Subject: Robot arms for sorting plants, framework tender

Dear design office,

We buy machinery by tender for a group of municipal waste companies. Their sorters still lift bulky items off conveyors by hand, which injures backs. We want a six-axis industrial robot arm for this work, bolted to the floor, about 1,000 a year. It should be a mid-priced machine: bids are compared on price, but an arm that often stands still would cost us more.

The arm must carry 45 kg at its tool flange, with the load's centre 150 mm ahead of the flange and 180 mm off its axis. It must also carry 35 kg of our own equipment on the forearm. Reach is 2.2 m from the base's turning axis to the wrist centre. It must serve every direction round its base, turning there at 110°/s or more. It also clears hoppers, so its front 700 mm must pass through a round 300 mm hatch, with none of the arm's own cables on that stretch.

The base gets 1 m by 1 m of C25 concrete floor, 250 mm thick. The arm may weigh 750 kg. Grippers fit ISO 9409-1-50-7-M6. The control cabinets are already chosen: 400 V motor supply, 24 V for brakes, position data over RS-422. Their leads end in a 16 B power plug and an M23 data plug.

The halls are dusty and hosed down, so we ask for IP65, over two shifts a day. ISO 10218-1 applies, including mechanical stops that hold at full load and speed. Plant fitters must be able to change a motor on site and return the arm to its taught points.

The builder is a machine works that buys its castings. It has no machine for generating bevel gear teeth, and its boring head ends at 100 mm diameter.

Kind regards,
Purchasing, Municipal Recycling Group

# The design

**What each joint has to hold**

The worst static case is the arm stretched out level, with the wrist turned so that the load's centre lies in line with it. The load's 440 N then acts 2.24 m from the shoulder axis A2: about 990 N m. The arm's own weight and the 35 kg on the forearm bring this to an estimated 2,600 N m. About the elbow, A3, the load asks 440 N × 1.39 m = 610 N m.

In the wrist the load's centre lies 320 mm ahead of the wrist centre and 180 mm to the side, a lever of 367 mm. Roll (A4) and bend (A5) therefore see 162 N m, and the flange axis (A6) sees 440 × 0.18 = 79 N m.

**A front end that passes the hatch**

Three wrist motors are needed, each 78 mm square, 245 mm long and 5.3 kg. Placed at the wrist, they would add 15.8 kg × 9.81 × 1.87 m = 290 N m to A2, and their cables would have to go through the hatch. I put them behind the elbow, where they partly balance the forearm, and drive the wrist by three concentric shafts inside the tube. The middle motor drives the inner shaft directly. The other two stand 100 mm above and below it and drive the tubes by 1:1 toothed belts.

The forearm tube narrows to about 120 mm, with a wall near 10 mm. Even the elbow's full peak torque of 2,695 N m would put about 31 MPa into that section, where the alloy is allowed 40; further back, the notches at the conduit clamp's tapped holes have yet to be worked out.

The elbow motor sits on the far side of the forearm, and its pinion shaft crosses over the wrist shafts. With A3 55 mm above the shaft line, 14 mm stays free between them.

**Shoulder and base drives**

A1 and A2 share one motor (22 N m, 3,000 rpm) and one frame size of cycloidal reducer. The reducers' own main bearings carry the tilting moment, so the castings need no large bearing seats. At 141 to 1, A1 turns at 3,000 × 6 / 141 = 128°/s. A2 takes 171 to 1 and is rated at 3,130 N m, against the estimated 2,600. That leaves out a counterbalance cylinder, which would add weight and take room beside the link.

A3 has a 10 N m motor and a smaller reducer of 1,078 N m. Each motor has a spring-applied brake that holds at least 1.5 times its rated torque.

**A wrist without a bevel gear machine**

A5 and A6 need their drive turned through right angles three times. I use six mitre gears of module 2 with 18 teeth. Their teeth are milled, since the works cannot generate them, and then case-hardened. Milled teeth vary, so in each pair at least one gear runs in a cartridge with a 0.5 mm shim under the flange, which is ground or changed once the pair's play is measured.

Belts carry the drive along the wrist's two sides. A5's peak of 433 N m, through 100 to 1 and a 23.9 mm pulley radius, pulls 181 N before losses; the belt works up to 335 N.

The wrist axes are rated at 220, 178 and 85 N m. At the full load offset, the load alone takes 91% of A5's rating and 93% of A6's. I accept that, because larger units would widen the wrist. Acceleration draws on their peak ratings.

**More than a full turn, with a stop**

A fixed stop costs angle. A 60 mm post with a 50 mm buffer on each side, met by a 45 mm pin, takes up 205 mm at 198 mm radius, or about 60°. The brief allows no dead sector. The pin on the column therefore tips a lever from one ear of the base to the other, and A1 travels ±185°.

At full speed A1 brings an estimated 1,670 J. The lever's buffer has 4.0 × 9.5 × 5.0 = 190 cm³ of polyurethane, so it takes 8.8 J a cm³ of the 10 allowed. A2 has room only for smaller, harder pads, at 22 J a cm³. They are renewed after a crash; their peak force, and whether blocks and lug bear it, must be worked out before the crash test.

**Cables round the base and over the elbow**

The pinion fills the middle of the A1 reducer, so no cables can pass there. They run in a 1,480 mm loop of conduit that rolls inside a steel drum round the base. A slip ring would need a track for every core and gains nothing at 370°.

Above, the conduit runs through the hollow link, slides in a guide at the elbow and ends at a clamp 258 mm ahead of A3. The front 700 mm starts at 490 mm, so it stays free of cables. A board that turns with the column reads all six resolvers and sends the angles over one RS-422 cable.

**Castings and fits at 1,000 a year**

Base, column and link are sand-cast ductile iron. They carry the largest moments, and iron is more than twice as stiff as aluminium. From the elbow outward, weight counts against every joint behind it, so forearm, extension and wrist are aluminium A356. The large hollow shapes are sand-cast round cores. The extension, wrist covers and resolver box are small enough for gravity dies.

Each pinion must run true in its reducer. The motor and reducer seats of A1 to A3 are 130 to 276 mm across, beyond the boring head, so each pair is ground in one holding. Drum and connector box are laser-cut, rolled or folded sheet and sawn box section.

**Assembly and repair**

The order is base and A1 reducer; column with its disc; A2 and link; the forearm built on a bench; extension and A4 reducer; then the wrist, whose pointed splines find their mates unseen. The cables are laid with the drum open. The drum shells go on after them, and the front one comes off over the connector box.

All motors bolt on from outside. After a change, a probe pushes a sprung pin into a notch at each joint, which finds the axis's reference position again.

**Check against the brief**

- 45 kg at the stated offset: met for static load at A2, A4, A5 and A6. A5, with the wrist's own weight added, and A6 are the tightest, at about 93% of their ratings. A3 isn't shown: the load leaves it 1,078 − 610 = 468 N m for the forearm's own weight, still to be summed.
- 35 kg on the forearm: met for static load, carried on two M10 bosses on top of the belt case and included in A2's estimate.
- Reach: met, 350 + 850 + 1,021 = 2,221 mm.
- All directions: met, 370° of travel.
- Base speed: met, 128°/s.
- Hatch: met. With the wrist straight, the front 700 mm fits a circle of about 240 mm, and no cable runs along it.
- Floor space: met. The foot is about 775 × 780 mm, and the disc above it, with its pointer, sweeps a circle of 854 mm.
- Floor: three M20 resin anchors, set 170 mm deep. A2's peak torque alone pulls 7,800 / 0.561 = 13.9 kN on one of them. What they hold 126 mm from the floor's edge, and the pull in an emergency stop, must be calculated, then tested.
- Mass: 671 kg by estimate, under 750. The first arm is to be weighed.
- Tool flange, 400 V motors, 24 V brakes, RS-422 and both plugs' sizes: met. The buyer must still confirm their pin layouts.
- IP65: to be tested. Motors, boxes and wrist are sealed; the drum is open and drains. The four motors on the forearm need seals under their flanges, and so do the slotted plates that carry two of them; these seals aren't in the model yet.
- ISO 10218-1 and the stops: to be tested. A1, A2, A3 and A5 have mechanical stops; A4 and A6 have none and rely on the controller.
- Motor change and return to taught points: to be tested. The motors unscrew from outside, and all six axes have gauges, though A5's lies under a wrist cover. Each motor takes its brake along, so a loaded joint would drop as its motor comes off. Before A2's or A3's does, the arm must hang from a hoist, in a sling round the forearm 0.4 m ahead of the elbow; stretched out level, it pulls 2,600 / 1.25 = 2.1 kN there with A2 free, and at most 1,078 / 0.4 = 2.7 kN with A3 free. The gripper comes off before a wrist motor does.
- Two shifts: to be tested. The elbow conduit bends tightly and is a wearing part. The reducers' life depends on a work cycle to be asked of the buyer; if it falls short, A5 and A6 need larger units. The wrist's near cheek has a rib 8 mm high along its upper and its lower edge. Without them it would reach an estimated 56 MPa at A5's peak, close to its fatigue limit of about 60, and a crack there would drop the load. A casting's usual margin of 1.5 allows 60 / 1.5 = 40 MPa. The ribs raise the cheek's section modulus from 18.4 to 27.4 cm³, which brings it to 56 × 18.4 / 27.4 = 38 MPa. On an estimate, 5% is too little for release: a finite-element analysis must confirm it, or the ribs must grow. They weigh about 0.1 kg and add under 2 N m to A2.
- The works' limits: met by milled mitre gears and ground seats.
- Price: not costed; quotes for 1,000 a year are needed before the bid.

Some poses stay barred. With the elbow folded past 154°, a rolled wrist can meet the shoulder, and in other poses the wrist can reach the disc or the base. The controller must forbid both.

design.py (build123d, millimetres) builds the pieces and their assembly, and ends with product, the parts list, where each made piece names the folder of its shop programs. Its other words: bodies: what moves as one, the first standing still; joins: how the copies of a body hold; joints: a tree, each at 0 in the pose drawn; stops: copies that meet at the end of a range; couples: gears, screws, belts and cables; followers: pushed along until they touch; springs: their two ends; order: each copy with the way it comes from, and how far; show: about six seconds of the product at work; stands: false if it is held, hung or bolted down; mounted: what a wall, door or bench holds; pushed: stays until it is moved on; carries: the load of its use; yearly: how many are made in a year; spec: the ratings, loads, sizes and flows of such a product; drives: what moves each axis; tools: tool points with their payload; harnesses: wires and cables with their ends, holds and runs, cut to length; tolerances: datums, sizes and fits that matter, by piece. Part 1 of 5:

FILE: design.py
"""Six-axis industrial robot arm: 45 kg payload, 2.2 m reach, shaft-driven in-line wrist."""
import math
from bisect import bisect
from collections import defaultdict, namedtuple
from contextlib import contextmanager
from functools import cache
from itertools import accumulate

from build123d import *


# ---------------------------------------------------------------- Axes
SHOULDER_X, SHOULDER_Z = 350, 705
LINK_LENGTH = 850
ELBOW_DROP = 55  # the A4 line passes this far under A3
WRIST_X = 1020
FLANGE_X = 170
POSE = {"A1": -180, "A2": -131.5, "A3": 117.5, "A4": 0, "A5": 0, "A6": 0}
TRAVEL = {"A1": (-185, 185), "A2": (-155, 35), "A3": (-130, 158), "A4": (-350, 350), "A5": (-130, 130), "A6": (-350, 350)}
RATIO = {"A1": 141, "A2": 171, "A3": 141, "A4": 100, "A5": 100, "A6": 57}
MASTERING = {"A1": 0, "A2": -80, "A3": 90, "A4": 0, "A5": 0, "A6": 0}  # here each gauge pin stands over its notch

# ---------------------------------------------------------------- Fits, threads, keys
STOCK = 3  # on the machined faces of castings
DRAFT, LUG_DRAFT = 2, 1.5
TIGHT, SLIDE = 0.01, 0.04  # a shaft over or under its H7 bore
PRESSED, BONDED = 0.02, 0.03  # a seat under or over the ring or key that it holds
PILOT_PLAY = 0.02  # a motor's or reducer's spigot under its H7 seat
DIAMOND_PLAY = 0.06  # the lands of a diamond pin under its shank
LEAD_IN = 0.4
SEAL_LEAD, SEAL_LEAD_ANGLE = 2.5, 20  # the lead-in of a bore that an O-ring enters, ISO 3601-2
PITCH = {3: 0.5, 4: 0.7, 5: 0.8, 6: 1, 8: 1.25, 10: 1.5, 12: 1.75, 16: 2, 20: 2.5, 14: 1.5, 32: 1.5}  # M14 and M32 are fine threads
CLEARANCE = {3: 3.4, 4: 4.5, 5: 5.5, 6: 6.6, 8: 9, 10: 11, 12: 13.5, 16: 17.5}
CAP_HEAD = {3: (5.5, 2.5), 4: (7, 3), 5: (8.5, 4), 6: (10, 5), 8: (13, 6), 10: (16, 8), 12: (18, 10), 16: (24, 14)}  # ISO 4762: head, key
BUTTON_HEAD = {4: (7.6, 2.2, 2.5), 5: (9.5, 2.75, 3)}  # ISO 7380: head, height, key
Key = namedtuple("Key", "width length seat way")  # DIN 6885 A
SHAFT_KEY, WRIST_KEY = Key(3, 14, 1.8, 1.4), Key(4, 14, 2.5, 1.8)  # the thin-walled tubes take the small key, under hubs that are pressed on
DOWEL_D, DOWEL_L = 10, 24  # ISO 2338
SMALL_DOWEL_D, SHORT_DOWEL_L, LONG_DOWEL_L = 6, 12, 50
FINE_DOWEL_D, PULL_THREAD = 4, (4, 8)  # ISO 8735: the long dowels are drawn by a thread in their ends
WASHERS = {5: (5.3, 9, 1), 6: (6.4, 11, 1.6), 8: (8.4, 15, 1.6)}  # ISO 7092: bore, outside, thickness
BONDED_SEALS = {5: (5.7, 9), 8: (8.7, 14)}  # bore, outside
TOOTHED_WASHER = (5.3, 10, 0.6)  # DIN 6798 A, pressed flat
PLUG_D, PLUG_L, PLUG_COLLAR = 14, 12, 19  # DIN 908 M14 x 1.5

# ---------------------------------------------------------------- Bought units
Reducer = namedtuple("Reducer", "flange thick grip pcd count screw body depth collar neck out height core bore")
MAIN = Reducer(332, 28, 15, 304, 16, 12, 276, 80, 276, 38, 240, 45, 226, 52)  # A1 and A2
ELBOW = Reducer(244, 20, 11, 226, 16, 8, 206, 50, 206, 29, 170, 35, 150, 32)  # A3
ROLL = Reducer(134, 12, 12, 122, 16, 5, 108, 42, 112, 38, 106, 42, 78, 41)  # A4
TWIST = Reducer(90, 8, 8, 81, 12, 4, 72, 30, 72, 29, 62, 30, 52, 21)  # A6
ELBOW_RELIEF = (190, 20)  # diameter and length of the A3 case's rear end, round which the oil reaches its plugs
BEND_L, BEND_SPIGOT, BEND_OUT, BEND_CORE, BEND_BORE, BEND_GRIP = 33, 72, 68, 90, 22, 38  # A5: a case as wide as the fork's end
BoltCircle = namedtuple("BoltCircle", "pcd count screw dowel")
CARRIER = {"A1": BoltCircle(140, 12, 16, 105), "A2": BoltCircle(176, 18, 12, 40), "A3": BoltCircle(136, 16, 10, 40),
           "A5": BoltCircle(54, 12, 6, 27), "A6": BoltCircle(48, 8, 5, 25)}  # dowel: its distance from the axis
BEND_CASE = BoltCircle(81, 16, 4, 0)
FACE_RING, OIL_WAY_RING, OIL_WAY_R, SQUEEZE = (100, 3), (16, 2), 107, 0.2  # O-rings in the carriers' faces: bore, cord
OIL_WAYS, OIL_WAY_D, VENT_Z = [(OIL_WAY_R, 0), (0, -OIL_WAY_R)], 8, 32  # A1's filler, and its vent and dipstick way, which opens into the top of the gear space
MOTOR_CORD = 2  # O-ring round a main motor's spigot
Motor = namedtuple("Motor", "side length pilot pcd screw hole flange shaft reach key thread")
BIG = Motor(190, 247, 180, 215, 12, 14, 15, 32, 58, 10, 12)  # A1 and A2
MEDIUM = Motor(155, 240, 130, 165, 10, 11, 14, 24, 50, 8, 8)  # A3
SMALL = Motor(78, 245, 70, 90, 6, 7, 9, 16, 40, 5, 0)  # A4 to A6
DRAW_SCREW = 30  # holds a pinion on its motor
SOCKET_BACK, SOCKET_PITCH, SOCKET_RISE, SOCKET_NOSE = 36, 66, 38, 36  # the motors' angled M23 sockets
TERMINAL_BOX, MOTOR_LID = (26, 112, 130), 14
BEARINGS = {"6001": (12, 28, 8, 18), "6005": (25, 47, 12, 32), "6200": (10, 30, 9, 17), "62201": (12, 32, 14, 18.4),
            "6800": (10, 19, 5, 13), "6900": (10, 22, 6, 14), "6808": (40, 52, 7, 45), "6810": (50, 65, 7, 55), "6705": (25, 32, 4, 27.4)}  # bore, outside, width, inner ring

# ---------------------------------------------------------------- Base and drum
FOOT_TIP, FOOT_FLANK, FOOT_TIP_R = 430, 352, 110
FOOT_RIM, FOOT_H, FOOT_SLOPE = 26, 48, 24
RELIEF_R, RELIEF_H = 318, 14  # under the foot
LOBES = (-90, 30, 150)
ANCHOR_R, ANCHOR_SEAT, ANCHOR_HOLE, ANCHOR_BAY = 374, 27, 24, 120
DRUM_R, DRUM_T, DRUM_Z0, DRUM_Z1 = 326, 2, 50, 421  # inner radius
LIP_W, LIP_Z, DRUM_SCREW_Z = 16, 76, 63
SEAM_GAP, STRAP_SPAN, STRAP_SCREW, BAND_GAP = 0.2, 5.6, 1.5, 0.6  # degrees
BAND_H, STRAP_SCREW_Z = 28, (130, 340)
CLINCH_D, CLINCH_H, CLINCH_HOLE, CLINCH_SHANK = 7.9, 2, 5.4, 0.9  # self-clinching nut M4
DRUM_SCREWS = (-60, 0, 60)  # degrees
A1_SEAT, SUMP_Z, PEDESTAL_R, BASE_WALL = 330, 228, 170, 22
BOX_X1, BOX_Y, BOX_W, BOX_H, BOX_Z, BOX_T, BOX_R = 362, 150, 200, 160, 250, 4, 8
BACK_R, BACK_ANGLE = 280, 30  # inside the drum the box is mitred onto its back
BOX_LID_T, BOX_LID_LEG, BOX_SCREW_X, BOX_FOAM = 2, 26, BOX_X1 - 15, 3
X30_AT, X31_AT = (320, 268), (320, 192)  # x, z of the motor and data connectors
EARTH_AT, NUT_M5, LUG_T = (15, 287), (8, 4.7), 1  # earth stud in the box's back: y, z; ISO 4032: across flats, height
X30_CUTOUT, X30_SCREWS, X31_SCREWS = (35, 82), (32, 103), 20  # Han 16 B and M23 panel cut-outs
ENTRY_AT, ENTRY_SIDE, ENTRY_T, ENTRY_SCREWS, ENTRY_BORE, ENTRY_CUTOUT = (-62, 292), 64, 16, 52, 32, 42  # split cable entry in the box's back: y, z
BASE_EARTH = (232, -6)  # radius, degrees
BOX_PAD_AT, BOX_PAD_W, BOX_PAD_TOP, BOX_PAD_SCREWS = (-26, 213), 60, 255, (36, 46)  # the box is screwed to a pad of the base: y, z
WINDOW_Y, WINDOW_H, BOX_WING = (49, 282), BOX_H + 2, 160  # the shell slides off over box and connectors; the back's wing closes the rest of its window
SHELF_R, SHELF_SPAN, SHELF_T, SHELF_RAMP = (250, 322), 96, 3, (35, 25)  # carries the cable loop's upper strand; its ramps: length, degrees
SHELF_NOTCH = (227, 155)  # room for the stop lever when it crushes its buffer
LINER_R, LINER_SPAN, LINER_T, LINER_SCREWS, LINERS = (222, 306), 58, 2, (232, 22), (155, 215, 275)  # under the lower strand; the channel drains between them

# ---------------------------------------------------------------- End stops; each buffer is met about 2 degrees past the axis's travel
# Links, full load and rotors at full speed bring 1670 J to A1 and 380 to A3: under 10 J for each cm3 of polyurethane (55 Shore D).
# The small buffers of A2 (890 J) and A5 (150 J) are 72 Shore D, take 22 and 13 J a cm3, and are renewed after a crash.
# A1: a pin on the column's hub tips a lever over from one ear of the base to the other, which allows more than a turn
STOP_PIN_D, STOP_PIN_TIP, STOP_PIN_Z, STOP_PIN_ROOT = 45, 215, 397, 2  # with the buffer squeezed by half it takes 65 kN
STOP_FLAT, STOP_FOOT, STOP_SPIGOT, STOP_PIN_SCREWS = 135, (50, 130, 30), (25, 20), 92  # its foot sits on a flat of the hub
LEVER_ANGLE, LEVER_R, LEVER_Z, LEVER_TILT = 60, 201, 100, 15  # where its pivot is
LEVER_T, LEVER_W, LEVER_TAIL, LEVER_L = 40, 60, 25, 312
PIVOT_D, PIVOT_L, PIVOT_PLAY, PIVOT_PRESS, PIVOT_LUG_R, PIVOT_LUG = 24, 100, 0.2, 0.05, 240, (24, 64, 134)  # the lug: thickness, width, top
PIVOT_CLIP = (19, 37, 1.75)  # DIN 6799: two of them keep the lever 5 clear of the cast faces beside it
A1_BUFFER, A1_BUFFER_Z = (40, 95, 50), 145  # width, length, thickness; its middle from the pivot
LEVER_EARS, LEVER_EARS_KNEE, LEVER_EARS_TOP = [(221, 146), (185, 158), (60, 158)], 168, 266  # half their plan
# A2: a padded lug under the link meets a buffer on each of two blocks, which are dowelled and screwed to the reducer's flange
A2_STOPS, A2_SCREW_START = (-38.5, 183.5), 50  # degrees about the axis: the buffers' faces, and a screw of the flange
A2_BUFFER, A2_BUFFER_R = (26, 28, 36), 152  # width, height, thickness
STOP_H, STOP_GRIP, STOP_SPAN, STOP_SCREWS, STOP_DOWEL_D, STOP_DOWEL_L = 30, 17, 51.5, (24, 46.5), 16, 40
SPARE_HOLES = (-28.75, -6.25, 16.25)  # in the flange, for stops that narrow the range
A2_LUG_R, A2_LUG_Z, A2_LUG_TRACK = (141, 191), -12, 9  # radii, height of its foot, top of the track that passes the gauge
LUG_PAD, LUG_PAD_R, LUG_PAD_FACES = (28, 28, 18), 157, (-1.5, 26.5)  # width, height, thickness; degrees from the link's centre line
# A3: a lug under the link meets the buffers on the two horns of an ear on the forearm
A3_STOPS = ((170, -6, -1), (150, 40, 1))  # radius and angle of a buffer's face, and the way that it looks
A3_BUFFER, A3_BUFFER_Y = (45, 25, 8, 12), -121  # diameter, height, thread and length of its stud
HORN_Y, HORN_W, HORN_TIP, HORN_SCOOP, HORN_BORE = -143, 44, 13, 16, 128
A3_LUGS, A3_LUG_R, A3_LUG_Z, PROBE_WAY = (194, 172), 127, -33, (80, 17)  # its flanks in degrees, its distance from the axis, the height of its foot
# A5: the swing housing's nose meets two buffers on an anvil in the fork
ANVIL_W, ANVIL_L, ANVIL_H, ANVIL_BEVEL, ANVIL_SCREWS, ANVIL_DOWELS = 50, 33, 48, (28, 20), 38, 20  # the bevel: along, across
ANVIL_GRIP, A5_BUFFER = 25, (32, 14, 6, 8)

# ---------------------------------------------------------------- Mastering gauges: a probe pushes a sprung pin into a notch in the joint's other member
GAUGE_THREAD, GAUGE_STUD, GAUGE_FLATS, GAUGE_COLLAR, GAUGE_H, PROBE_THREAD = 8, 7, 11, 4, 13, 10
GAUGE_BORE, SPRING_BORE, SPRING_SEAT, GAUGE_HEAD = 3, 5.5, 3, 2  # the spring stands in the hexagon, well above the stud's neck
GAUGE_SPRING, GAUGE_CLIP = (5, 0.5, 10), (2.3, 6, 0.6)  # spring: outside, wire, free length; DIN 6799: groove, outside, thickness
GAUGE_REACH, GAUGE_TIP, NOTCH_D, NOTCH_DEPTH = 12, 11, 5, 0.5  # from the cartridge's seat to the other member, and to the pin's point at rest
POST_AT, POST_FLATS, POST_THREAD, POST_STUD = (229, 21), 16, 10, 15  # the post with A1's notch: radius, degrees
HOLDER_X, HOLDER_LEGS, HOLDER_T, HOLDER_GAUGE, HOLDER_DOWEL = (-10, 38), (35, 50), 8, 41, (2, 182)  # the angle that holds A2's gauge over the link's lug
A3_GAUGE_Z, A4_GAUGE_Z, A5_GAUGE_R, A6_GAUGE_Z, GAUGE_BOSS = 10, 27, 37, 21, 13  # heights over the reducers' seats

# ---------------------------------------------------------------- Disc and rotating column
DISC_R, DISC_Z0, DISC_Z1, DISC_RIM, DISC_FLAT, DISC_BORE = 402, 425, 444, 11, 312, 300
A1_FACE, A1_MOTOR_Z, A1_FLOOR = A1_SEAT + MAIN.height, 450, 25
COLUMN_ROWS = [(-212, 362, 440, 40), (-203, 350, 500, 84), (-186, 336, 530, 116), (-155, 320, 550, 141), (-100, 300, 576, 170), (-20, 290, 622, 180), (60, 295, 682, 162),
               (140, 322, 752, 120), (200, 360, 802, 90), (260, 406, 836, 77), (350, 480, 852, 70), (440, 556, 846, 54)]  # x, bottom, top, half width
COLUMN_FULL, COLUMN_WALL = 5, 16
BELLY_AT, BELLY_R, BELLY_W, BELLY_EDGE = (375, 710), 175, 136, 36  # the shoulder housing swells toward the front
# The flanks' relief: each swell runs from one x, z to another, and has a height at each of them and a half width
HOLLOW = ((70, 520), (165, 680), (-14, -26), 62)
WEB = ((225, 615), (115, 450), (26, 66), 62)
THROAT = ((285, 560), (225, 470), (-10, -8), 50)
SKIRT_R, SKIRT_NOSE = 212, (190, 122)  # the foot is a drop: its radius at the axis; x and radius of its nose
SKIRT_COVE = [(3, 0), (8, 17), (20, 33), (42, 50), (70, 72)]  # height over the disc, and how far it has drawn in
WELL_X, WELL_R, WELL_Z, WELL_SEAT_R = -15, 150, 470, 131
WELL_DRAINS, DRAIN_D, DRAIN_Y, DRAIN_Z = (-45, 45), 12, 208, 454  # the motor's seat lies above the disc, and its well drains out onto it through two bosses
SHOULDER_R, A2_SEAT, SHOULDER_BACK, A2_MOTOR_Y, A2_RECESS_R = 169, -85, 82, 28, 138  # depths
EAR_ANGLE, EAR_R, EAR_TOP = 82, 181, 900
PAD_AT, PAD_ANGLE, PAD_SIZE, PAD_Y = (298, 512), 46, (96, 22), 86
FORK_SCREWS = 66  # the two M12 threads in each pad
RIM_HOLE = (355, 61)
CLAMP_H, CLAMP_W, CLAMP_SCREWS, CLAMP_GRIP, CONDUIT_D = 40, 28, 68, 38, 48
WEAR_RING, WEAR_RING_AT, WEAR_RING_WAY = (76, 24), (334, -326, 621), (0.2, 0.3, 0.95)  # outside, width; where it sits on the lower conduit
DISC_CLAMP_TURN, ARM_CLAMP_TURN = -12, 11  # the clamps point along their loops
DISC_CLAMP, LOOP_CLAMP, BASE_CLAMP = (-122, -228), (288, 140), (268, -30)  # x, y; then radius, degrees
LOOP_CLAMP_FOOT, DISC_DOWEL = 8, (-196, 0)
ELBOW_AT, ELBOW_BEND, ELBOW_FLANGE, ELBOW_SCREWS = (-262, 80), 55, 5, 74
BRACKET_X0, BRACKET_X1, BRACKET_W, BRACKET_T, BRACKET_LEG = -411, -352, 40, 14, 8
POINTER_THREAD, POINTER_STUD, POINTER_D, POINTER_H = 6, 7, 14, 16
RDC_AT, RDC_SIZE, RDC_WALL, RDC_POST = (20, 294), (200, 148, 56), 6, 14  # resolver box
RDC_LID_T, RDC_EAVES, RDC_SCREW_PITCH, RDC_BOSS, RDC_BOSS_W = 5, 3, 60, 9, 14  # a stiff lid and close screws keep the gasket pressed all round
BOARD_SIZE, BOARD_X, BOARD_T, BOARD_SCREWS = (84, 126), 38, 1.6, (56, 116)
SOCKET_ROW = range(-46, 51, 16)  # six resolver sockets and the data socket along the board's edge
RESOLVER_PINS = ("EXC{}_P", "EXC{}_N", "SIN{}_P", "SIN{}_N", "COS{}_P", "COS{}_N", "TEMP{}_IN", "GND", "SCREEN")
DATA_PINS = ("+24V", "GND", "TX_P", "TX_N", "RX_P", "RX_N", "SCREEN")
GLAND_Z, LID_T, GASKET_T, SEAL_WASHER_T = 31, 3, 1, 1
GASKET_SET = (1 - SQUEEZE) * GASKET_T
TIE_H, TIE_SCREW, TIE_FOOT = 7, 20, 4  # cable tie mounts
DISC_TIES = [((-200, 262), 30)]  # x, y and heading
DISC_EARTH = (-120, 215)

# ---------------------------------------------------------------- Link arm; heights from its flange faces
LINK_Y = A2_SEAT - MAIN.height
LINK_BACK, LINK_PARTING, LINK_FLOOR, LINK_TOP, LINK_WALL = 18, 21, 32, 150, 14
LINK_STATIONS = (0, 140, 320, 540, 700, LINK_LENGTH)
LINK_LEVELS = {LINK_PARTING: (131, 119, 106, 101, 99, 93), 65: (126, 113, 100, 95, 93, 90),  # height: half width at each station; the flanks round in to a waisted face
               110: (113, 98, 84, 78, 76, 78), LINK_TOP + 2: (94, 76, 61, 53, 52, 56)}
LINK_RAMPS = ([(380, LINK_TOP), (170, 137), (0, 94), (-134, 44)], [(520, LINK_TOP), (720, 122), (LINK_LENGTH, 74), (946, 38)])  # x and height of the face, from its crest to each tip
LINK_POCKETS = ((0, 103, 112, 64), (LINK_LENGTH, 79, 778, 56))  # x and radius at the axis and at the mouth
LINK_WAY = [(140, 50), (200, 110), (660, 110), (750, 42)]  # x and half width of the cable way between the pockets
LINK_EDGE_R, LINK_GRIP, PILOT_DEPTH = 7, 24, 4
LINK_CLAMP, LINK_GUIDE = (127, 34, 56), (754, 55, 60)  # x, tilt, height: the conduit is gripped at the shoulder only, and turns and slides in the guide at the elbow
GUIDE_BORE, GUIDE_D, GUIDE_W, GUIDE_LIP, GUIDE_FOOT, GUIDE_SCREWS = 56, 68, 22, 3, 8, (11, 84)  # its screws: how far ahead, how far apart
LINK_RECESS, LINK_CORE_HOLE = (28, 6), 40  # radius and height of the oil space over each carrier
CAP_D, CAP_H, CAP_SEAT = 100, 10, 12  # sealing caps in the middle of both flanges
LINK_EARTH = (63, 12)  # under the conduit

# ---------------------------------------------------------------- Forearm; x along the A4 line from A3
FLARE_R, ARM_END, SPIGOT_D, TUBE_BLEND = 83, 635, 130, 80
TUBE = [(70, 42), (112, 71), (340, 62), (540, 60), (580, FLARE_R), (ARM_END + 2, FLARE_R)]  # x, radius
TUBE_BORE = [(60, 28), (112, 28), (150, 58), (340, 52), (530, 50), (598, SPIGOT_D / 2 - STOCK), (ARM_END + 6, SPIGOT_D / 2 - STOCK)]
BARREL_R, A3_SEAT = 124, LINK_Y + ELBOW.height
CASE_HALF, CASE_TOP, CASE_STEP, CASE_WALL, CASE_INSIDE = 50, 147, -48, 13, -34
MOTOR_X, LOW_MOTOR_X, MOTOR_PITCH = -210, -147, 100
PLATE_SIZE, PLATE_T, PLATE_SCREWS, PLATE_SLOT, PLATE_TRAVEL, PLATE_WAY = (100, 90), 8, (88, 44), 5.8, 2, 66  # slotted plates under the belt motors; travel each way
CASE_X, LOW_CASE_X = MOTOR_X + PLATE_T, LOW_MOTOR_X + PLATE_T
WRIST_MOTORS = {"A4": (LOW_MOTOR_X, -MOTOR_PITCH), "A5": (MOTOR_X, MOTOR_PITCH), "A6": (MOTOR_X, 0)}
BULKHEAD, BULKHEAD_SEAT, WINDOW_X = (-68, -52), 9, -95
A3_PLUGS, A3_PLUG_Y = (110, 290), -55  # oil filler and drain in the barrel, degrees
RIDGE_X, RIDGE_R, RIDGE_Z, NUB_X, NUB_H = (340, 480), 8, 57, -119, 10
LOAD_BOSSES, LOAD_BOSS_Z = (-172, -92), 165
ARM_CLAMP_X, ARM_CLAMP_Z = 258, 68
ARM_TIES = [((-10, -55), 180)]  # x, z and heading
ARM_EARTH = (-63, -128)
A4_SEAT, EXTENSION_R, EXTENSION_FLANGE, EXTENSION_PCD, EXTENSION_BORE = 708, 67, 13, 150, 100

# ---------------------------------------------------------------- Drive shafts, pulleys and belts
Shaft = namedtuple("Shaft", "d bore body x0 shoulder x1 key sleeve")  # d: its journals; the inner shaft's body is thick enough not to whirl under 3600 rpm
SHAFTS = {"A4": Shaft(40, 34, 42, -90, -59, 622, -78, 48), "A5": Shaft(25, 18, 28, -127, -91, 578, -115, 32),
          "A6": Shaft(10, 0, 16, -157, -128, 528, -148, 16), "stub": Shaft(10, 0, 10, 530, 554, 905, 890, 0)}
COUPLING_L = 50
SPLINE_M, SPLINE_ANGLE, SPLINE_L, SPLINE_NECK, SPLINE_PLAY = 0.5, 25, 16, 8, 0.02  # involute splines with pointed teeth, which find their mates unseen
SHOULDER_LAND, SHOULDER_TAPER = 0.5, 20  # the land that a coupling stops on, and the taper behind it that clears the hob
SHIM, FLOAT_SHIM = (15, 21, 0.5), (37, 47, 0.5)  # DIN 988: a fixed seat for the front bearing; the ring at the wrist's rear face is picked to take up the hollow shaft's float
CARTRIDGE_SHIM = 0.5  # under each cartridge's flange; ground or changed after the play of its mitre pair is measured
BELT_PITCH, BELT_W, BELT_BACK, BELT_LAND = 5, 12, 1.2, 0.57  # 5GT: a working pull of 335 N, against 227 at peak torque
GROOVE_W, GROOVE_DEPTH, PULLEY_FACE, RIM_T = 3.1, 2.0, 13.5, 1.5
ARM_TEETH, ARM_RIM_D, WRIST_TEETH, WRIST_RIM_D = 36, 61, 30, 51
MOTOR_HUB_GAP, MOTOR_PULLEY_L, MOTOR_HUB_D, WRIST_PULLEY_L = 5, 33, 32, 19  # the belts run within the length of their motors' shafts
SET_SCREW_Z, LOCK_SCREW_Z, HUB_NECK = 13, 20, (50, 7)  # the A4 pulley's hub is necked where it enters the bulkhead
JOURNAL_L, JOURNAL_BORE = 9.5, 34  # the A5 pulley runs in the rear wall, round the A6 coupling
JAW_D, JAW_BORE, JAW_HUB, JAW_GAP = 30, 17, 18.5, 13  # plug-in jaw coupling, size 14
IDLER_X, IDLER_OFF, IDLER_THROW = 50, {"A5": 8.7, "A6": 10.5}, 1.5  # from the driving pulley, and off the belt's centre line
IDLER_HEAD, IDLER_FLATS, IDLER_HEAD_H, IDLER_Z = 17, 15, 3, 9
SLEEVE_D, SLEEVE_BORE = 16, 12.2  # spacers that bear on inner rings

# ---------------------------------------------------------------- Wrist
WRIST_BACK = A4_SEAT + ROLL.height
WRIST_FLANGE_R, FORK_R, FORK_GAP, GEAR_CASE_END = 63, 55, 37, 920
WRIST_SIDE, WRIST_CORNER, WRIST_SWELL = [(777, 54), (850, 48), (912, 40), (958, 40)], 18, 5  # x, half height at the covers; the body swells between them
NEAR_SEAT, FAR_SEAT, POCKET_DEPTH, POCKET_WALL, NEAR_POCKET_END = 71, 47, 7, 10, 934
BEND_FACE, BEND_WALL, FORK_CORNER, CHEEK_ROOT_R = FORK_GAP + BEND_L, 6, 11, 20  # the near cheek is cut back for the A5 reducer
NEAR_RIM, BELT_WAY_W, BELT_WAY_FLOOR = 19, 56, 8  # it takes A5's torque in two high rims, and the belt runs between them; heights over the cartridge's seat
CHEEK_CORE = (902, 40)  # x and diameter of the hollow in the near cheek
COVER_H, COVER_GRIP, COVER_STOCK = 26, 6.5, 1.5
COVER_DOME = [(-COVER_STOCK, 1, 0), (8, 0.97, 2), (16, 0.87, 8), (23, 0.64, 18), (COVER_H, 0.3, 36)]  # height, share of the wrist's side, how far its rear falls back
COVER_ROOM = [(-COVER_STOCK, 1, 0), (8, 0.98, 1), (15, 0.9, 4), (20, 0.72, 11), (22.5, 0.4, 26)]
COVER_BOSS, IDLER_BAY = 11.5, (40, 17, 2)  # inside the cover: a boss behind each screw's seat, and the mouth, height and edge radius of the bay that the A6 idler swings in
COVER_SCREWS = [(792, 47.5), (872, 40), (1003, 47), (1070, 0), (1003, -47), (872, -40), (792, -47.5)]
COVER_SEAT_D, COVER_SEAT_OUT, COVER_SEAT_WAYS = 11, 1.5, (105, 85, 110, 0, -110, -85, -105)  # each screw's seat is set outward, so that it opens through the dome's flank; degrees
WRIST_PAD_AT, WRIST_PAD, WRIST_PAD_Z = (850, -54), (34, 26), 55
CHEEK_RIB_AT, CHEEK_RIB, CHEEK_RIB_Z = (940, -80), (120, 32), 48  # ribs that fill the near cheek's waist, above and below; the far cheek stays slim, for the nose swings past it
VALLEY_X, VALLEY_HALF, VALLEY_Z = 795, 28, 34  # room for the screws to the A4 reducer
ROLL_SCREW_R, ROLL_SCREWS = 46, (66, 90, 114, 246, 270, 294)
APEX = {"A5": 820, "A6": 870}
MITRE_M, MITRE_TEETH, MITRE_PLAY = 2, 18, 0.07  # the play comes off each gear of a pair
MITRE_BLANK = [(13.35, 11.4), (19.2, 16.4), (19.2, 16.8), (15.2, 20.8)]  # radius, distance from the apex
CARTRIDGE_D, CARTRIDGE_Z, CARTRIDGE_FLANGE, CARTRIDGE_T, CARTRIDGE_PCD = 40, 23, 56, 4, 48
CARTRIDGE_RING, CARTRIDGE_RING_Z = (37.6, 1.5), 6  # O-ring as fitted: bore, cord; how far under the flange
WRIST_SEALS = {"Cartridge": (16, 24, 4), "Hollow shaft": (30, 42, 7), "Inner shaft": (10, 16, 4), "Trunnion": (40, 47, 4)}  # shaft, bore, width
SWING_R, SWING_HALF, SWING_PILOT, A6_SEAT = 45, 35, 1.5, 127
NOSE = [(20, 33), (52, 34), (75, 39), (100, 45), (118, 46)]  # x from the wrist centre, radius
TOOL_D, TOOL_RECESS, TOOL_PCD, TOOL_GRIP = 63, 31.5, 50, 7.5  # ISO 9409-1-50-7-M6
TOOL_T = FLANGE_X - A6_SEAT - TWIST.height

UP = (Align.CENTER, Align.CENTER, Align.MIN)
DOWN = (Align.CENTER, Align.CENTER, Align.MAX)


# ================================================================ Planes, patterns and common features
def on_x(x, y=0, z=0, way=1):
    return Plane((x, y, z), x_dir=(0, 1, 0), z_dir=(way, 0, 0))


def on_y(y, x=0, z=0, way=1):
    return Plane((x, y, z), x_dir=(1, 0, 0), z_dir=(0, way, 0))


def on_z(z, x=0, y=0, way=1):
    return Plane((x, y, z), x_dir=(1, 0, 0), z_dir=(0, 0, way))


def polar(r, degrees):
    return r * math.cos(math.radians(degrees)), r * math.sin(math.radians(degrees))


def radial(r, degrees, z):
    return Plane((*polar(r, degrees), z), x_dir=(0, 0, 1), z_dir=(*polar(1, degrees), 0))


def ring(pcd, count, start=None):
    """A bolt circle; it straddles the x axis unless a start angle is given."""
    return [polar(pcd / 2, (180 / count if start is None else start) + 360 * k / count) for k in range(count)]


def corners(w, h, at=(0, 0)):
    return [(at[0] + i * w / 2, at[1] + j * h / 2) for i, j in ((1, 1), (-1, 1), (-1, -1), (1, -1))]


def beside(at, distance, degrees):
    return tuple(a + b for a, b in zip(at, polar(distance, degrees)))


def pair(at, distance, degrees):
    return [beside(at, way * distance / 2, degrees) for way in (1, -1)]


# Machined features. kind: "face" clears `depth` of stock above the face, over a circle or a rectangle; "seat" is an H7 bore with
# a lead-in, "sealed seat" one that an O-ring enters; "recess" a plain flat bore; "pointed" ends in a drill's cone of 118 degrees;
# then "drill", "through", "ream", "tap" and "tap through".
Holes = namedtuple("Holes", "kind face d depth spots", defaults=([(0, 0)],))


def turned(profile):
    """A solid of revolution about z, from (diameter, z) corners."""
    with BuildPart() as solid:
        with BuildSketch(Plane.XZ):
            with BuildLine():
                Polyline([(d / 2, z) for k, (d, z) in enumerate(profile) if (d, z) != profile[k - 1]], close=True)
            make_face()
        revolve(axis=Axis.Z)
    return solid.part


@cache
def hole_shape(kind, d, depth):
    if isinstance(d, tuple):
        return Solid.make_box(*d, depth, Plane((-d[0] / 2, -d[1] / 2, 0)))
    wall = [(d, 1), (d, -depth)]
    if kind == "face":
        wall = [(d, depth), (d, 0)]
    elif kind == "seat":
        wall = [(d + 2 * LEAD_IN, 1), (d + 2 * LEAD_IN, 0), (d, -LEAD_IN), (d, -depth)]
    elif kind == "sealed seat":
        mouth = d + 2 * SEAL_LEAD * math.tan(math.radians(SEAL_LEAD_ANGLE))
        wall = [(mouth, 1), (mouth, 0), (d, -SEAL_LEAD), (d, -depth)]
    elif kind == "pointed":
        wall += [(0, -depth - 0.3 * d)]
    elif kind == "tap":
        wall += [(d - PITCH[d], -depth), (d - PITCH[d], -depth - 2 * PITCH[d])]
    return turned([(0, wall[0][1]), *wall, (0, wall[-1][1])])


def machine(features):
    """Cuts a table of machined features from the part being built."""
    cutters = [shape.moved(h.face.location * Pos(*spot)) for h in features.values() for shape in [hole_shape(h.kind, h.d, h.depth)] for spot in h.spots]
    if cutters:
        add(cutters, mode=Mode.SUBTRACT)


def threads(features):
    return [{"male": False, "d": h.d, "pitch": PITCH[h.d], "from": h.face.from_local_coords((*spot, 0)), "to": h.face.from_local_coords((*spot, -h.depth))}
            for h in features.values() if h.kind.startswith("tap") for spot in h.spots]


def dowel_seat(face, pcd, d=SMALL_DOWEL_D):
    """Clocks a flange; it lies between two screws of the bolt circle."""
    return Holes("ream", face, d - PRESSED, SHORT_DOWEL_L / 2 + 0.5, [(pcd / 2, 0)])


def notch(face):
    return Holes("pointed", face, NOTCH_D, NOTCH_DEPTH)


def keyway(bore, z0, z1, key=SHAFT_KEY):
    with Locations((0, 0, z0)):
        Box(bore / 2 + key.way, key.width, z1 - z0, align=(Align.MIN, Align.CENTER, Align.MIN), mode=Mode.SUBTRACT)


def key_outline(r, z, length, width):
    with BuildSketch(radial(r, 0, z)) as outline:
        SlotOverall(length, width)
    return outline.sketch


def key_seat(d, z, key=SHAFT_KEY):
    extrude(key_outline(d / 2 - key.seat, z, key.length, key.width - PRESSED), amount=key.width, mode=Mode.SUBTRACT)


def bonded_seat(bearing):
    """Bore and depth for an outer ring that slides in with retaining compound; only inner rings are pressed."""
    return BEARINGS[bearing][1] + BONDED, BEARINGS[bearing][2]


def flat_ring(bore, outside, thickness):
    with BuildPart() as disc:
        Cylinder(outside / 2, thickness, align=UP)
        Hole(bore / 2)
    return disc.part


def sleeve_profile(outside, bore, z0, z1):
    c = LEAD_IN
    return [(bore + 2 * c, z0), (outside - 2 * c, z0), (outside, z0 + c), (outside, z1 - c), (outside - 2 * c, z1), (bore + 2 * c, z1), (bore, z1 - c), (bore, z0 + c)]


def drafted_block(x0, x1, y0, y1, high):
    """A block that is largest at the parting z = 0, and has these sizes at +-high."""
    with BuildPart() as block:
        for way in (1, -1):
            with BuildSketch(on_z(way * high, (x0 + x1) / 2, (y0 + y1) / 2, -way)):
                Rectangle(x1 - x0, y1 - y0)
            with BuildSketch(on_z(0, (x0 + x1) / 2, (y0 + y1) / 2, -way)):
                Rectangle(x1 - x0 + high / 20, y1 - y0 + high / 20)
            loft()
    return block.part


def relief(x, z, swells):
    """How far the swells raise a flank at x, z."""
    total = 0
    for start, end, (first, last), width in swells:
        run, off = Vector(end) - Vector(start), Vector(x, z) - Vector(start)
        t = min(max(off.dot(run) / run.dot(run), 0), 1)
        total += (first + (last - first) * t * t) * math.cos(min((off - run * t).length / width, 1) * math.pi / 2) ** 2
    return total


def section(x, z0, z1, half, slope, swells, count=20):
    """A full, rounded outline across x; both halves lean in from the parting y = 0 by slope."""
    middle, high, edges = (z0 + z1) / 2, (z1 - z0) / 2, []
    lean, turns = min(slope * half, 0.6 * high), [k * math.pi / 400 for k in range(401)]
    rise = [abs(math.sin(t)) ** (2 / COLUMN_FULL) if 0 < k < 400 else 0 for k, t in enumerate(turns)]
    for wide in (half, -half):
        fine = [Vector(x, wide * r, middle + (high - lean * r) * math.copysign(abs(math.cos(t)) ** (2 / COLUMN_FULL), math.cos(t))) for t, r in zip(turns, rise)]
        run = [0, *accumulate((b - a).length for a, b in zip(fine, fine[1:]))]
        spots = [(bisect(run, s := run[-1] * k / count) - 1, s) for k in range(1, count)]
        points = [fine[0], *(fine[i] + (fine[i + 1] - fine[i]) * ((s - run[i]) / (run[i + 1] - run[i])) for i, s in spots), fine[-1]]
        points = [Vector(x, p.Y * (1 + relief(x, p.Z, swells) / half), p.Z) for p in points]
        ways = [Vector(0, way * wide, -lean).normalized() * (run[-1] / count) for way in (1, -1)]
        edges.append(Edge.make_spline(points, ways, parameters=list(range(count + 1)), scale=False))
    return Wire(edges)


def flowing(rows, swells, count):
    """A smooth solid along x through rows (x, bottom, top, half width)."""
    steps = [math.hypot(b[0] - a[0], max(abs(v - u) for u, v in zip(a[1:], b[1:]))) for a, b in zip(rows, rows[1:])]
    rates = [[(v - u) / h for u, v in zip(a, b)] for a, b, h in zip(rows, rows[1:], steps)]
    slopes = [rates[0], *([2 * p * q / (p + q) if p * q > 0 else 0 for p, q in zip(a, b)] for a, b in zip(rates, rates[1:])), rates[-1]]
    even = []
    for i in range(count):
        s, k = i * sum(steps) / (count - 1), 0
        while k < len(steps) - 1 and s > steps[k]:
            s, k = s - steps[k], k + 1
        t, h = s / steps[k], steps[k]
        even.append([(1 + 2 * t) * (1 - t) ** 2 * a + t * (1 - t) ** 2 * h * p + t * t * (3 - 2 * t) * b + t * t * (t - 1) * h * q
                     for a, b, p, q in zip(rows[k], rows[k + 1], slopes[k], slopes[k + 1])])
    near = [(even[max(k - 1, 0)], even[min(k + 1, count - 1)]) for k in range(count)]
    steep = [min(math.hypot(1, max(abs(b[1] - a[1]), abs(b[2] - a[2])) / (b[0] - a[0])), 4) for a, b in near]
    return Solid.make_loft([section(*row, math.tan(math.radians(DRAFT)) * s, swells) for row, s in zip(even, steep)])


# ================================================================ Base, drum and connector box
ANCHORS = [polar(ANCHOR_R, a) for a in LOBES]
BACK_FACE = Plane(Rot(0, 0, BACK_ANGLE) * on_x(BACK_R - BOX_T).location)
BOX_PAD = BACK_FACE.shift_origin(BACK_FACE.from_local_coords(BOX_PAD_AT))
BASE = {
    "sole": Holes("face", on_z(0, way=-1), 2 * FOOT_TIP + 10, STOCK + 1),
    "locating pins": Holes("ream", on_z(0, way=-1), 20, 20, [polar(ANCHOR_R - 10, 15 - a) for a in LOBES[1:]]),
    "reducer face": Holes("face", on_z(A1_SEAT), 2 * PEDESTAL_R + 10, STOCK + 1),
    "reducer seat": Holes("sealed seat", on_z(A1_SEAT), MAIN.body, MAIN.depth + 1),
    "reducer screws": Holes("tap", on_z(A1_SEAT), MAIN.screw, 28, ring(MAIN.pcd, MAIN.count)),
    "anchor seats": Holes("face", on_z(ANCHOR_SEAT), 46, STOCK + 1, ANCHORS),
    "clamp pad": Holes("face", on_z(FOOT_H + 1, *polar(*BASE_CLAMP)), 84, STOCK + 1),
    "clamp screws": Holes("tap", on_z(FOOT_H + 1), 6, 15, pair(polar(*BASE_CLAMP), CLAMP_SCREWS, BASE_CLAMP[1])),
    "drain": Holes("tap through", radial(PEDESTAL_R + 4, 180, SUMP_Z + 11), PLUG_D, 45),
    "lever pivot": Holes("ream", radial(PIVOT_LUG_R + PIVOT_LUG[0] / 2 + 1, LEVER_ANGLE, LEVER_Z), PIVOT_D, PIVOT_L + 6),
    "post seat": Holes("face", on_z(LEVER_EARS_TOP, *polar(*POST_AT)), 20, STOCK + 1),
    "post thread": Holes("tap", on_z(LEVER_EARS_TOP, *polar(*POST_AT)), POST_THREAD, POST_STUD + 3),
    "box pad": Holes("face", BOX_PAD, (2 * BOX_PAD_W, 2 * (BOX_PAD_AT[1] - BOX_Z) + BOX_H + 4), 3 * STOCK),
    "box screws": Holes("tap", BOX_PAD, 8, 18, corners(*BOX_PAD_SCREWS)),
    "liner screws": Holes("tap", on_z(FOOT_H), 5, 13, [polar(LINER_SCREWS[0], a + way * LINER_SCREWS[1]) for a in LINERS for way in (1, -1)]),
    "earth pad": Holes("face", on_z(FOOT_H + 1, *polar(*BASE_EARTH)), 36, STOCK + 1),
    "earth screws": Holes("tap", on_z(FOOT_H + 1, *polar(*BASE_EARTH)), 5, 13),
    "fixture holes": Holes("through", on_z(RELIEF_H, way=-1), CLEARANCE[6], FOOT_H - RELIEF_H, ring(580, 6, 55)),  # they also drain the cable channel
    **{f"drum screw {a + side}": Holes("tap through", radial(DRUM_R, a + side, DRUM_SCREW_Z), 5, LIP_W + 2) for side in (0, 180) for a in DRUM_SCREWS},
}


def foot_outline(z, inset):
    """A rounded triangle: three tip arcs joined by three tangent flank arcs."""
    out, gap = FOOT_TIP - FOOT_TIP_R, FOOT_FLANK - FOOT_TIP_R
    back = (out ** 2 - gap ** 2) / (2 * gap - out)  # a flank's centre lies this far behind the axis
    sweep = 60 - math.degrees(math.atan2(out * math.sin(math.radians(60)), back + out / 2))
    with BuildSketch(on_z(z)) as outline:
        with BuildLine():
            for a in LOBES:
                tip = [beside(polar(out, a), FOOT_TIP_R - inset, a + s) for s in (-sweep, 0, sweep)]
                ThreePointArc(*tip)
                ThreePointArc(tip[2], polar(FOOT_FLANK - inset, a + 60), beside(polar(out, a + 120), FOOT_TIP_R - inset, a + 120 - sweep))
        make_face()
    return outline.sketch


def bowl(r0, r1, z0, z1, corner):
    with BuildPart() as room:
        with BuildSketch(Plane.XZ):
            with BuildLine():
                FilletPolyline((r0, z0), (r1, z1), (0, z1), radius=corner)
                Polyline((0, z1), (0, z0), (r0, z0))
            make_face()
        revolve(axis=Axis.Z)
    return room.part


def lever_ears():
    """The two ears that the stop lever's buffers lean on, the pad for the connector box and the lug for the lever's pivot, about +x."""
    top, knee, foot, tilt = LEVER_EARS_TOP + STOCK, LEVER_EARS_KNEE, FOOT_H - 2, math.radians(LEVER_TILT)
    flank = [((z - LEVER_Z) * math.tan(tilt) + (LEVER_W / 2 + A1_BUFFER[2]) / math.cos(tilt), z) for z in (top, knee)]
    flank.append((flank[-1][0] - (knee - foot) * math.tan(math.radians(LUG_DRAFT)), foot))
    with BuildPart() as ears:
        with BuildSketch(on_z(top)):
            Polygon(*LEVER_EARS, *((x, -y) for x, y in LEVER_EARS[::-1]), align=None)
            fillet(vertices(), 8)
        extrude(amount=foot - top, taper=-1.2)
        with BuildSketch(on_z(BOX_PAD_TOP).rotated((0, 0, BACK_ANGLE - LEVER_ANGLE))):
            with Locations((BACK_R - BOX_T + STOCK, BOX_PAD_AT[0])):
                RectangleRounded(BOX_PAD_W, BOX_PAD_W, 4, align=(Align.MAX, Align.CENTER))
        extrude(amount=foot - BOX_PAD_TOP, taper=-1.2)
        with BuildSketch(Plane.YZ):
            Polygon(*flank[::-1], *((-y, z) for y, z in flank), align=None)
        extrude(amount=DRUM_R, mode=Mode.SUBTRACT)
        with BuildSketch(on_z(PIVOT_LUG[2], PIVOT_LUG_R)):
            RectangleRounded(*PIVOT_LUG[:2], 6)
        extrude(amount=foot - PIVOT_LUG[2], taper=-1.2)
    return ears.part


@cache
def base_casting():
    top, lip, bore = A1_SEAT + STOCK, DRUM_R - LIP_W, MAIN.body / 2 - STOCK
    with BuildPart() as base:
        loft([foot_outline(-STOCK, 0.6), foot_outline(RELIEF_H, 0), foot_outline(FOOT_RIM, 0.5), foot_outline(FOOT_RIM + 6, 4), foot_outline(FOOT_H, FOOT_SLOPE)], ruled=True)
        with BuildSketch(on_z(ANCHOR_SEAT + 2)):  # bays for the anchors
            with PolarLocations(ANCHOR_R + 35, 3, LOBES[0]):
                RectangleRounded(140, ANCHOR_BAY, 25)
        extrude(amount=FOOT_H - ANCHOR_SEAT, taper=-12, mode=Mode.SUBTRACT)
        with Locations([(*spot, RELIEF_H) for spot in ANCHORS]):
            Cone(ANCHOR_HOLE / 2, ANCHOR_HOLE / 2 + 1, 30, align=UP, mode=Mode.SUBTRACT)
            Cone(ANCHOR_HOLE / 2 + 1, ANCHOR_HOLE / 2, 30, align=DOWN, mode=Mode.SUBTRACT)
        add(bowl(RELIEF_R + 6, RELIEF_R, -STOCK, RELIEF_H, 6), mode=Mode.SUBTRACT)
        with BuildSketch(Plane.XZ):  # pedestal, and the lip that carries the drum
            with BuildLine():
                FilletPolyline((PEDESTAL_R + 50, FOOT_H - 2), (PEDESTAL_R + 6, FOOT_H + 8), (PEDESTAL_R, top), radius=20)
                Polyline((PEDESTAL_R, top), (0, top), (0, FOOT_H - 2), (PEDESTAL_R + 50, FOOT_H - 2))
            make_face()
            Polygon((lip + 1, FOOT_H - 1), (DRUM_R + STOCK + 1, FOOT_H - 1), (DRUM_R + STOCK, LIP_Z), (lip + 3, LIP_Z), align=None)
        revolve(axis=Axis.Z)
        with Locations((*polar(*BASE_CLAMP), FOOT_H - 1)):
            Cone(41, 40, STOCK + 2, align=UP)
        with Locations((*polar(*BASE_EARTH), FOOT_H - 1)):
            Cone(13, 12, STOCK + 2, align=UP)
        add(lever_ears(), rotation=(0, 0, LEVER_ANGLE))
        add(bowl(bore, bore - 4, top, SUMP_Z, 4), mode=Mode.SUBTRACT)  # oil sump
    return base.part


def base_room():
    return bowl(PEDESTAL_R - 12, PEDESTAL_R - BASE_WALL, RELIEF_H, SUMP_Z - BASE_WALL, 16)


def make_base():
    with BuildPart() as base:
        add(base_casting())
        add(base_room(), mode=Mode.SUBTRACT)
        with BuildSketch(on_z(DRUM_Z0)):  # register for the drum
            Circle(DRUM_R + 10)
            Circle(DRUM_R, mode=Mode.SUBTRACT)
        extrude(amount=LIP_Z, mode=Mode.SUBTRACT)
        machine(BASE)
    return base.part


def rolled(r, span, z0, z1):
    """Sheet rolled to the inner radius r, over span degrees about +x."""
    with BuildPart() as sheet:
        with BuildSketch(Plane.XZ.rotated((0, 0, -span / 2))):
            with Locations((r, z0)):
                Rectangle(DRUM_T, z1 - z0, align=Align.MIN)
        revolve(axis=Axis.Z, revolution_arc=span)
    return sheet.part


SHELL_SPAN, BAND_SPAN = 180 - 2 * SEAM_GAP, 180 - 2 * BAND_GAP
WINDOW = [math.degrees(math.asin(y / DRUM_R)) for y in WINDOW_Y]
SHELL = {
    **{f"foot {a}": Holes("through", radial(DRUM_R + DRUM_T, a, DRUM_SCREW_Z), CLEARANCE[5], DRUM_T + 1) for a in DRUM_SCREWS},
    **{f"strap {way} {z}": Holes("drill", radial(DRUM_R + DRUM_T, way * (90 - STRAP_SCREW), z), CLINCH_HOLE, DRUM_T + 1) for way in (1, -1) for z in STRAP_SCREW_Z},
}

STRAP = {f"screw {way} {z}": Holes("through", radial(DRUM_R + 2 * DRUM_T, way * STRAP_SCREW, z), CLEARANCE[4], DRUM_T + 1) for way in (1, -1) for z in STRAP_SCREW_Z}


def make_rear_drum_shell():
    with BuildPart() as shell:
        add(rolled(DRUM_R, SHELL_SPAN, DRUM_Z0, DRUM_Z1))
        machine(SHELL)
    return shell.part


def make_front_drum_shell():
    with BuildPart() as shell:
        add(make_rear_drum_shell())
        with BuildSketch(Plane.XZ.rotated((0, 0, WINDOW[0]))):  # window for the connector box
            with Locations((DRUM_R, BOX_Z)):
                Rectangle(10, WINDOW_H)
        revolve(axis=Axis.Z, revolution_arc=WINDOW[1] - WINDOW[0], mode=Mode.SUBTRACT)
    return shell.part


def make_drum_band():
    return rolled(DRUM_R + DRUM_T, BAND_SPAN, DRUM_Z1 - BAND_H, DRUM_Z1)


def make_seam_strap():
    with BuildPart() as strap:
        add(rolled(DRUM_R + DRUM_T, STRAP_SPAN, DRUM_Z0 + 1, DRUM_Z1 - BAND_H - 1))
        machine(STRAP)
    return strap.part


X30_FACE, X31_FACE = on_y(BOX_Y + BOX_W / 2, *X30_AT), on_y(BOX_Y + BOX_W / 2, *X31_AT)
BOX = {
    "motor connector screws": Holes("tap through", X30_FACE, 4, BOX_T, corners(*X30_SCREWS)),
    "data connector": Holes("through", X31_FACE, 20, BOX_T),
    "data connector screws": Holes("tap through", X31_FACE, 3, BOX_T, corners(X31_SCREWS, X31_SCREWS)),
    **{f"lid screws {name}": Holes("tap through", on_z(BOX_Z + way * BOX_H / 2, BOX_SCREW_X, BOX_Y, way), 4, BOX_T, pair((0, 0), BOX_W - 50, 90)) for name, way in (("top", 1), ("bottom", -1))},
}


def make_connector_box():
    with BuildPart() as box:
        with BuildSketch(on_x(0, BOX_Y, BOX_Z)):
            RectangleRounded(BOX_W, BOX_H, BOX_R)
            RectangleRounded(BOX_W - 2 * BOX_T, BOX_H - 2 * BOX_T, BOX_R - BOX_T, mode=Mode.SUBTRACT)
        extrude(amount=BOX_X1)
        split(bisect_by=BACK_FACE.offset(BOX_T))
        with BuildSketch(X30_FACE):
            RectangleRounded(*X30_CUTOUT, 4)
        extrude(amount=-BOX_T, mode=Mode.SUBTRACT)
        machine(BOX)
    return box.part


BACK_AT = BACK_FACE.location
ENTRY_FACE = Plane(BACK_AT * Pos(*ENTRY_AT) * Rot(180, 0, 0))
ENTRY = {"screws": Holes("tap", on_z(0, way=-1), 4, 10, corners(ENTRY_SCREWS, ENTRY_SCREWS))}
BOX_BACK = {"earth stud": Holes("tap through", on_z(0, *EARTH_AT, -1), 5, BOX_T)}


def box_back_blank():
    turn = math.radians(BACK_ANGLE)
    half = (BACK_R * math.sin(turn) - BOX_Y + (BOX_W - BOX_T) / 2) / math.cos(turn)  # to the middle of the box's near wall
    with BuildPart() as back:
        with BuildSketch():
            with Locations((-half, BOX_Z)):
                RectangleRounded(half + BOX_WING, BOX_H - BOX_T, BOX_R - BOX_T / 2, align=(Align.MIN, Align.CENTER))
            for d, spots in ((ENTRY_CUTOUT, [ENTRY_AT]), (CLEARANCE[4], corners(ENTRY_SCREWS, ENTRY_SCREWS, ENTRY_AT)), (CLEARANCE[8], corners(*BOX_PAD_SCREWS, BOX_PAD_AT))):
                with Locations(spots):
                    Circle(d / 2, mode=Mode.SUBTRACT)
        extrude(amount=BOX_T)
    return back.part


def make_box_back():
    with BuildPart() as back:
        add(box_back_blank())
        machine(BOX_BACK)
    return back.part


def ring_sector(radii, span):
    with BuildSketch() as sector:
        with BuildLine():
            inner, outer = (CenterArc((0, 0), r, -span / 2, span) for r in radii)
            Line(inner @ 0, outer @ 0)
            Line(inner @ 1, outer @ 1)
        make_face()
    return sector.sketch


SHELF_ENDS = [Plane((*polar(sum(SHELF_R) / 2, way * SHELF_SPAN / 2), 0), x_dir=(*polar(way, 90 + way * SHELF_SPAN / 2), 0), z_dir=(0, 0, 1)) for way in (1, -1)]


def shelf_outline():
    with BuildSketch() as outline:
        add(ring_sector(SHELF_R, SHELF_SPAN))
        RectangleRounded(2 * SHELF_NOTCH[0], 2 * SHELF_NOTCH[1], 5, rotation=LEVER_ANGLE - BACK_ANGLE, mode=Mode.SUBTRACT)
    return outline.sketch


def make_cable_shelf():
    (length, angle), width = SHELF_RAMP, SHELF_R[1] - SHELF_R[0]
    with BuildPart() as shelf:
        extrude(shelf_outline(), amount=SHELF_T, dir=(0, 0, 1))
        for end in SHELF_ENDS:
            edge = Face.make_rect(width, SHELF_T, Plane(end.origin + (0, 0, SHELF_T / 2), x_dir=end.y_dir, z_dir=end.x_dir))
            bend = Axis(end.origin - (0, 0, SHELF_T), end.y_dir)
            revolve(edge, bend, angle)
            extrude(edge.rotate(bend, angle), amount=length)
    return shelf.part


def make_channel_liner():
    with BuildPart() as liner:
        extrude(ring_sector(LINER_R, LINER_SPAN), amount=LINER_T, dir=(0, 0, 1))
        with Locations([polar(LINER_SCREWS[0], way * LINER_SCREWS[1]) for way in (1, -1)]):
            Hole(CLEARANCE[5] / 2)
    return liner.part


def make_box_lid():
    t, face = BOX_LID_T, BOX_X1 + BOX_LID_T  # the inner face stands one bend radius off the box, on a foam seal
    with BuildPart() as lid:
        with BuildSketch(on_y(BOX_Y, way=-1)):
            for grow, mode in ((t, Mode.ADD), (0, Mode.SUBTRACT)):
                with Locations((face + grow, BOX_Z)):
                    RectangleRounded(3 * BOX_LID_LEG, BOX_H + 2 * grow, t + grow, align=(Align.MAX, Align.CENTER), mode=mode)
        extrude(amount=BOX_W / 2, both=True)
        split(bisect_by=on_x(face + t - BOX_LID_LEG))
        machine({name: Holes("through", h.face.offset(t), CLEARANCE[4], t, h.spots) for name, h in BOX.items() if name.startswith("lid")})
    return lid.part


def make_box_seal():
    with BuildPart() as seal:
        with BuildSketch():
            RectangleRounded(BOX_W, BOX_H - 2, BOX_R)
            RectangleRounded(BOX_W - 20, BOX_H - 20, BOX_R, mode=Mode.SUBTRACT)
        extrude(amount=BOX_FOAM)
    return seal.part


# ================================================================ Disc and rotating column
DISC_TOP, DISC_UNDER = on_z(DISC_Z1), on_z(DISC_Z0, way=-1)
LOOP_AT = polar(LOOP_CLAMP[0], -LOOP_CLAMP[1])  # seen from below
RDC_FEET = corners(50, 100, (-45, 0))
DISC_SCREWS = ring(356, 8, 0)
A1_GAUGE_AT, A1_GAUGE_Z = polar(POST_AT[0], POST_AT[1] + POSE["A1"] - MASTERING["A1"]), DRUM_Z1 + GAUGE_REACH
DISC = {
    "top": Holes("face", DISC_TOP, 2 * DISC_R + 10, STOCK + 1),
    "bore": Holes("recess", DISC_TOP, DISC_BORE + 1, DISC_Z1 - DISC_Z0),
    "column screws": Holes("through", DISC_TOP, CLEARANCE[8], DISC_Z1 - DISC_Z0, DISC_SCREWS),
    "clamp screws": Holes("tap through", DISC_TOP, 6, DISC_Z1 - DISC_Z0, pair(DISC_CLAMP, CLAMP_SCREWS, 90 + DISC_CLAMP_TURN)),
    "elbow screws": Holes("tap through", DISC_TOP, 6, DISC_Z1 - DISC_Z0, corners(ELBOW_SCREWS, ELBOW_SCREWS, ELBOW_AT)),
    "bracket screws": Holes("tap through", DISC_TOP, 6, DISC_Z1 - DISC_Z0, pair((BRACKET_X1 - 14, 0), 22, 90)),
    "box screws": Holes("tap", on_z(DISC_Z1, *RDC_AT), 5, 12, RDC_FEET),
    "tie screws": Holes("tap", DISC_TOP, 5, 12, [beside(at, TIE_SCREW, a + 90) for at, a in DISC_TIES]),
    "earth screws": Holes("tap", DISC_TOP, 5, 13, [DISC_EARTH]),
    "dowel": Holes("ream", DISC_TOP, DOWEL_D, DISC_Z1 - DISC_Z0 + 1, [DISC_DOWEL]),
    "rim hole": Holes("through", DISC_TOP, 12, DISC_Z1 - DISC_Z0, [RIM_HOLE]),
    "gauge seat": Holes("recess", DISC_TOP, 20, DISC_Z1 - A1_GAUGE_Z, [A1_GAUGE_AT]),
    "A1 gauge": Holes("tap through", on_z(A1_GAUGE_Z, *A1_GAUGE_AT), GAUGE_THREAD, A1_GAUGE_Z - DISC_Z0),
    "screw seats": Holes("recess", DISC_UNDER, 16, 9, DISC_SCREWS),
    "loop clamp seat": Holes("recess", DISC_UNDER, 88, 1, [LOOP_AT]),
    "loop clamp screws": Holes("tap through", DISC_UNDER.offset(-1), 6, DISC_Z1 - DISC_Z0 - 1, pair(LOOP_AT, CLAMP_SCREWS, 90 - LOOP_CLAMP[1])),
}


@cache
def disc_casting():
    top, bore = DISC_Z1 + STOCK, DISC_BORE / 2 - STOCK
    with BuildPart() as disc:
        with BuildSketch(Plane.XZ):
            with BuildLine():
                FilletPolyline((DISC_R, DISC_Z0), (DISC_R - 1, DISC_Z0 + DISC_RIM), (DISC_FLAT + 6, DISC_Z1 - 3), (DISC_FLAT, top), radius=5)
                Polyline((DISC_FLAT, top), (bore + 1, top), (bore, DISC_Z0), (DISC_R, DISC_Z0))
            make_face()
        revolve(axis=Axis.Z)
        with BuildSketch(on_z(top)):  # pads for elbow, gauge bracket, resolver box and tie mount, and ribs
            with Locations(ELBOW_AT):
                RectangleRounded(ELBOW_SCREWS + 20, ELBOW_SCREWS + 20, 10)
            with Locations((-340, 0)):
                RectangleRounded(96, 130, 14)
            with Locations(RDC_AT):
                RectangleRounded(RDC_SIZE[0] - 10, RDC_SIZE[1] - 10, 14)
            for at, angle in DISC_TIES:
                with Locations(at):
                    RectangleRounded(56, 80, 14, rotation=angle)
            with PolarLocations(340, 4, -55):
                SlotOverall(100, 22)
            with PolarLocations(340, 1, -108):
                RectangleRounded(84, 80, 14)
        extrude(amount=-16, taper=-15)
        with Locations((*ELBOW_AT, DISC_Z0)):  # cable way
            Cone(33, 34, top - DISC_Z0, align=UP, mode=Mode.SUBTRACT)
    return disc.part


def make_disc():
    with BuildPart() as disc:
        add(disc_casting())
        machine(DISC)
    return disc.part


def motor_seat(axis, face):
    """A main motor's pilot, behind the recess for its O-ring."""
    depth = (1 - SQUEEZE) * MOTOR_CORD
    return {f"{axis} motor ring": Holes("recess", face, BIG.pilot + 2.7 * MOTOR_CORD, depth), f"{axis} motor pilot": Holes("seat", face.offset(-depth), BIG.pilot, PILOT_DEPTH + 1 - depth)}


A2_FACE, A2_MOTOR_FACE = on_y(A2_SEAT, SHOULDER_X, SHOULDER_Z, -1), on_y(A2_MOTOR_Y, SHOULDER_X, SHOULDER_Z)
STOP_FACE = radial(STOP_FLAT, LEVER_ANGLE + 180 + POSE["A1"], STOP_PIN_Z)
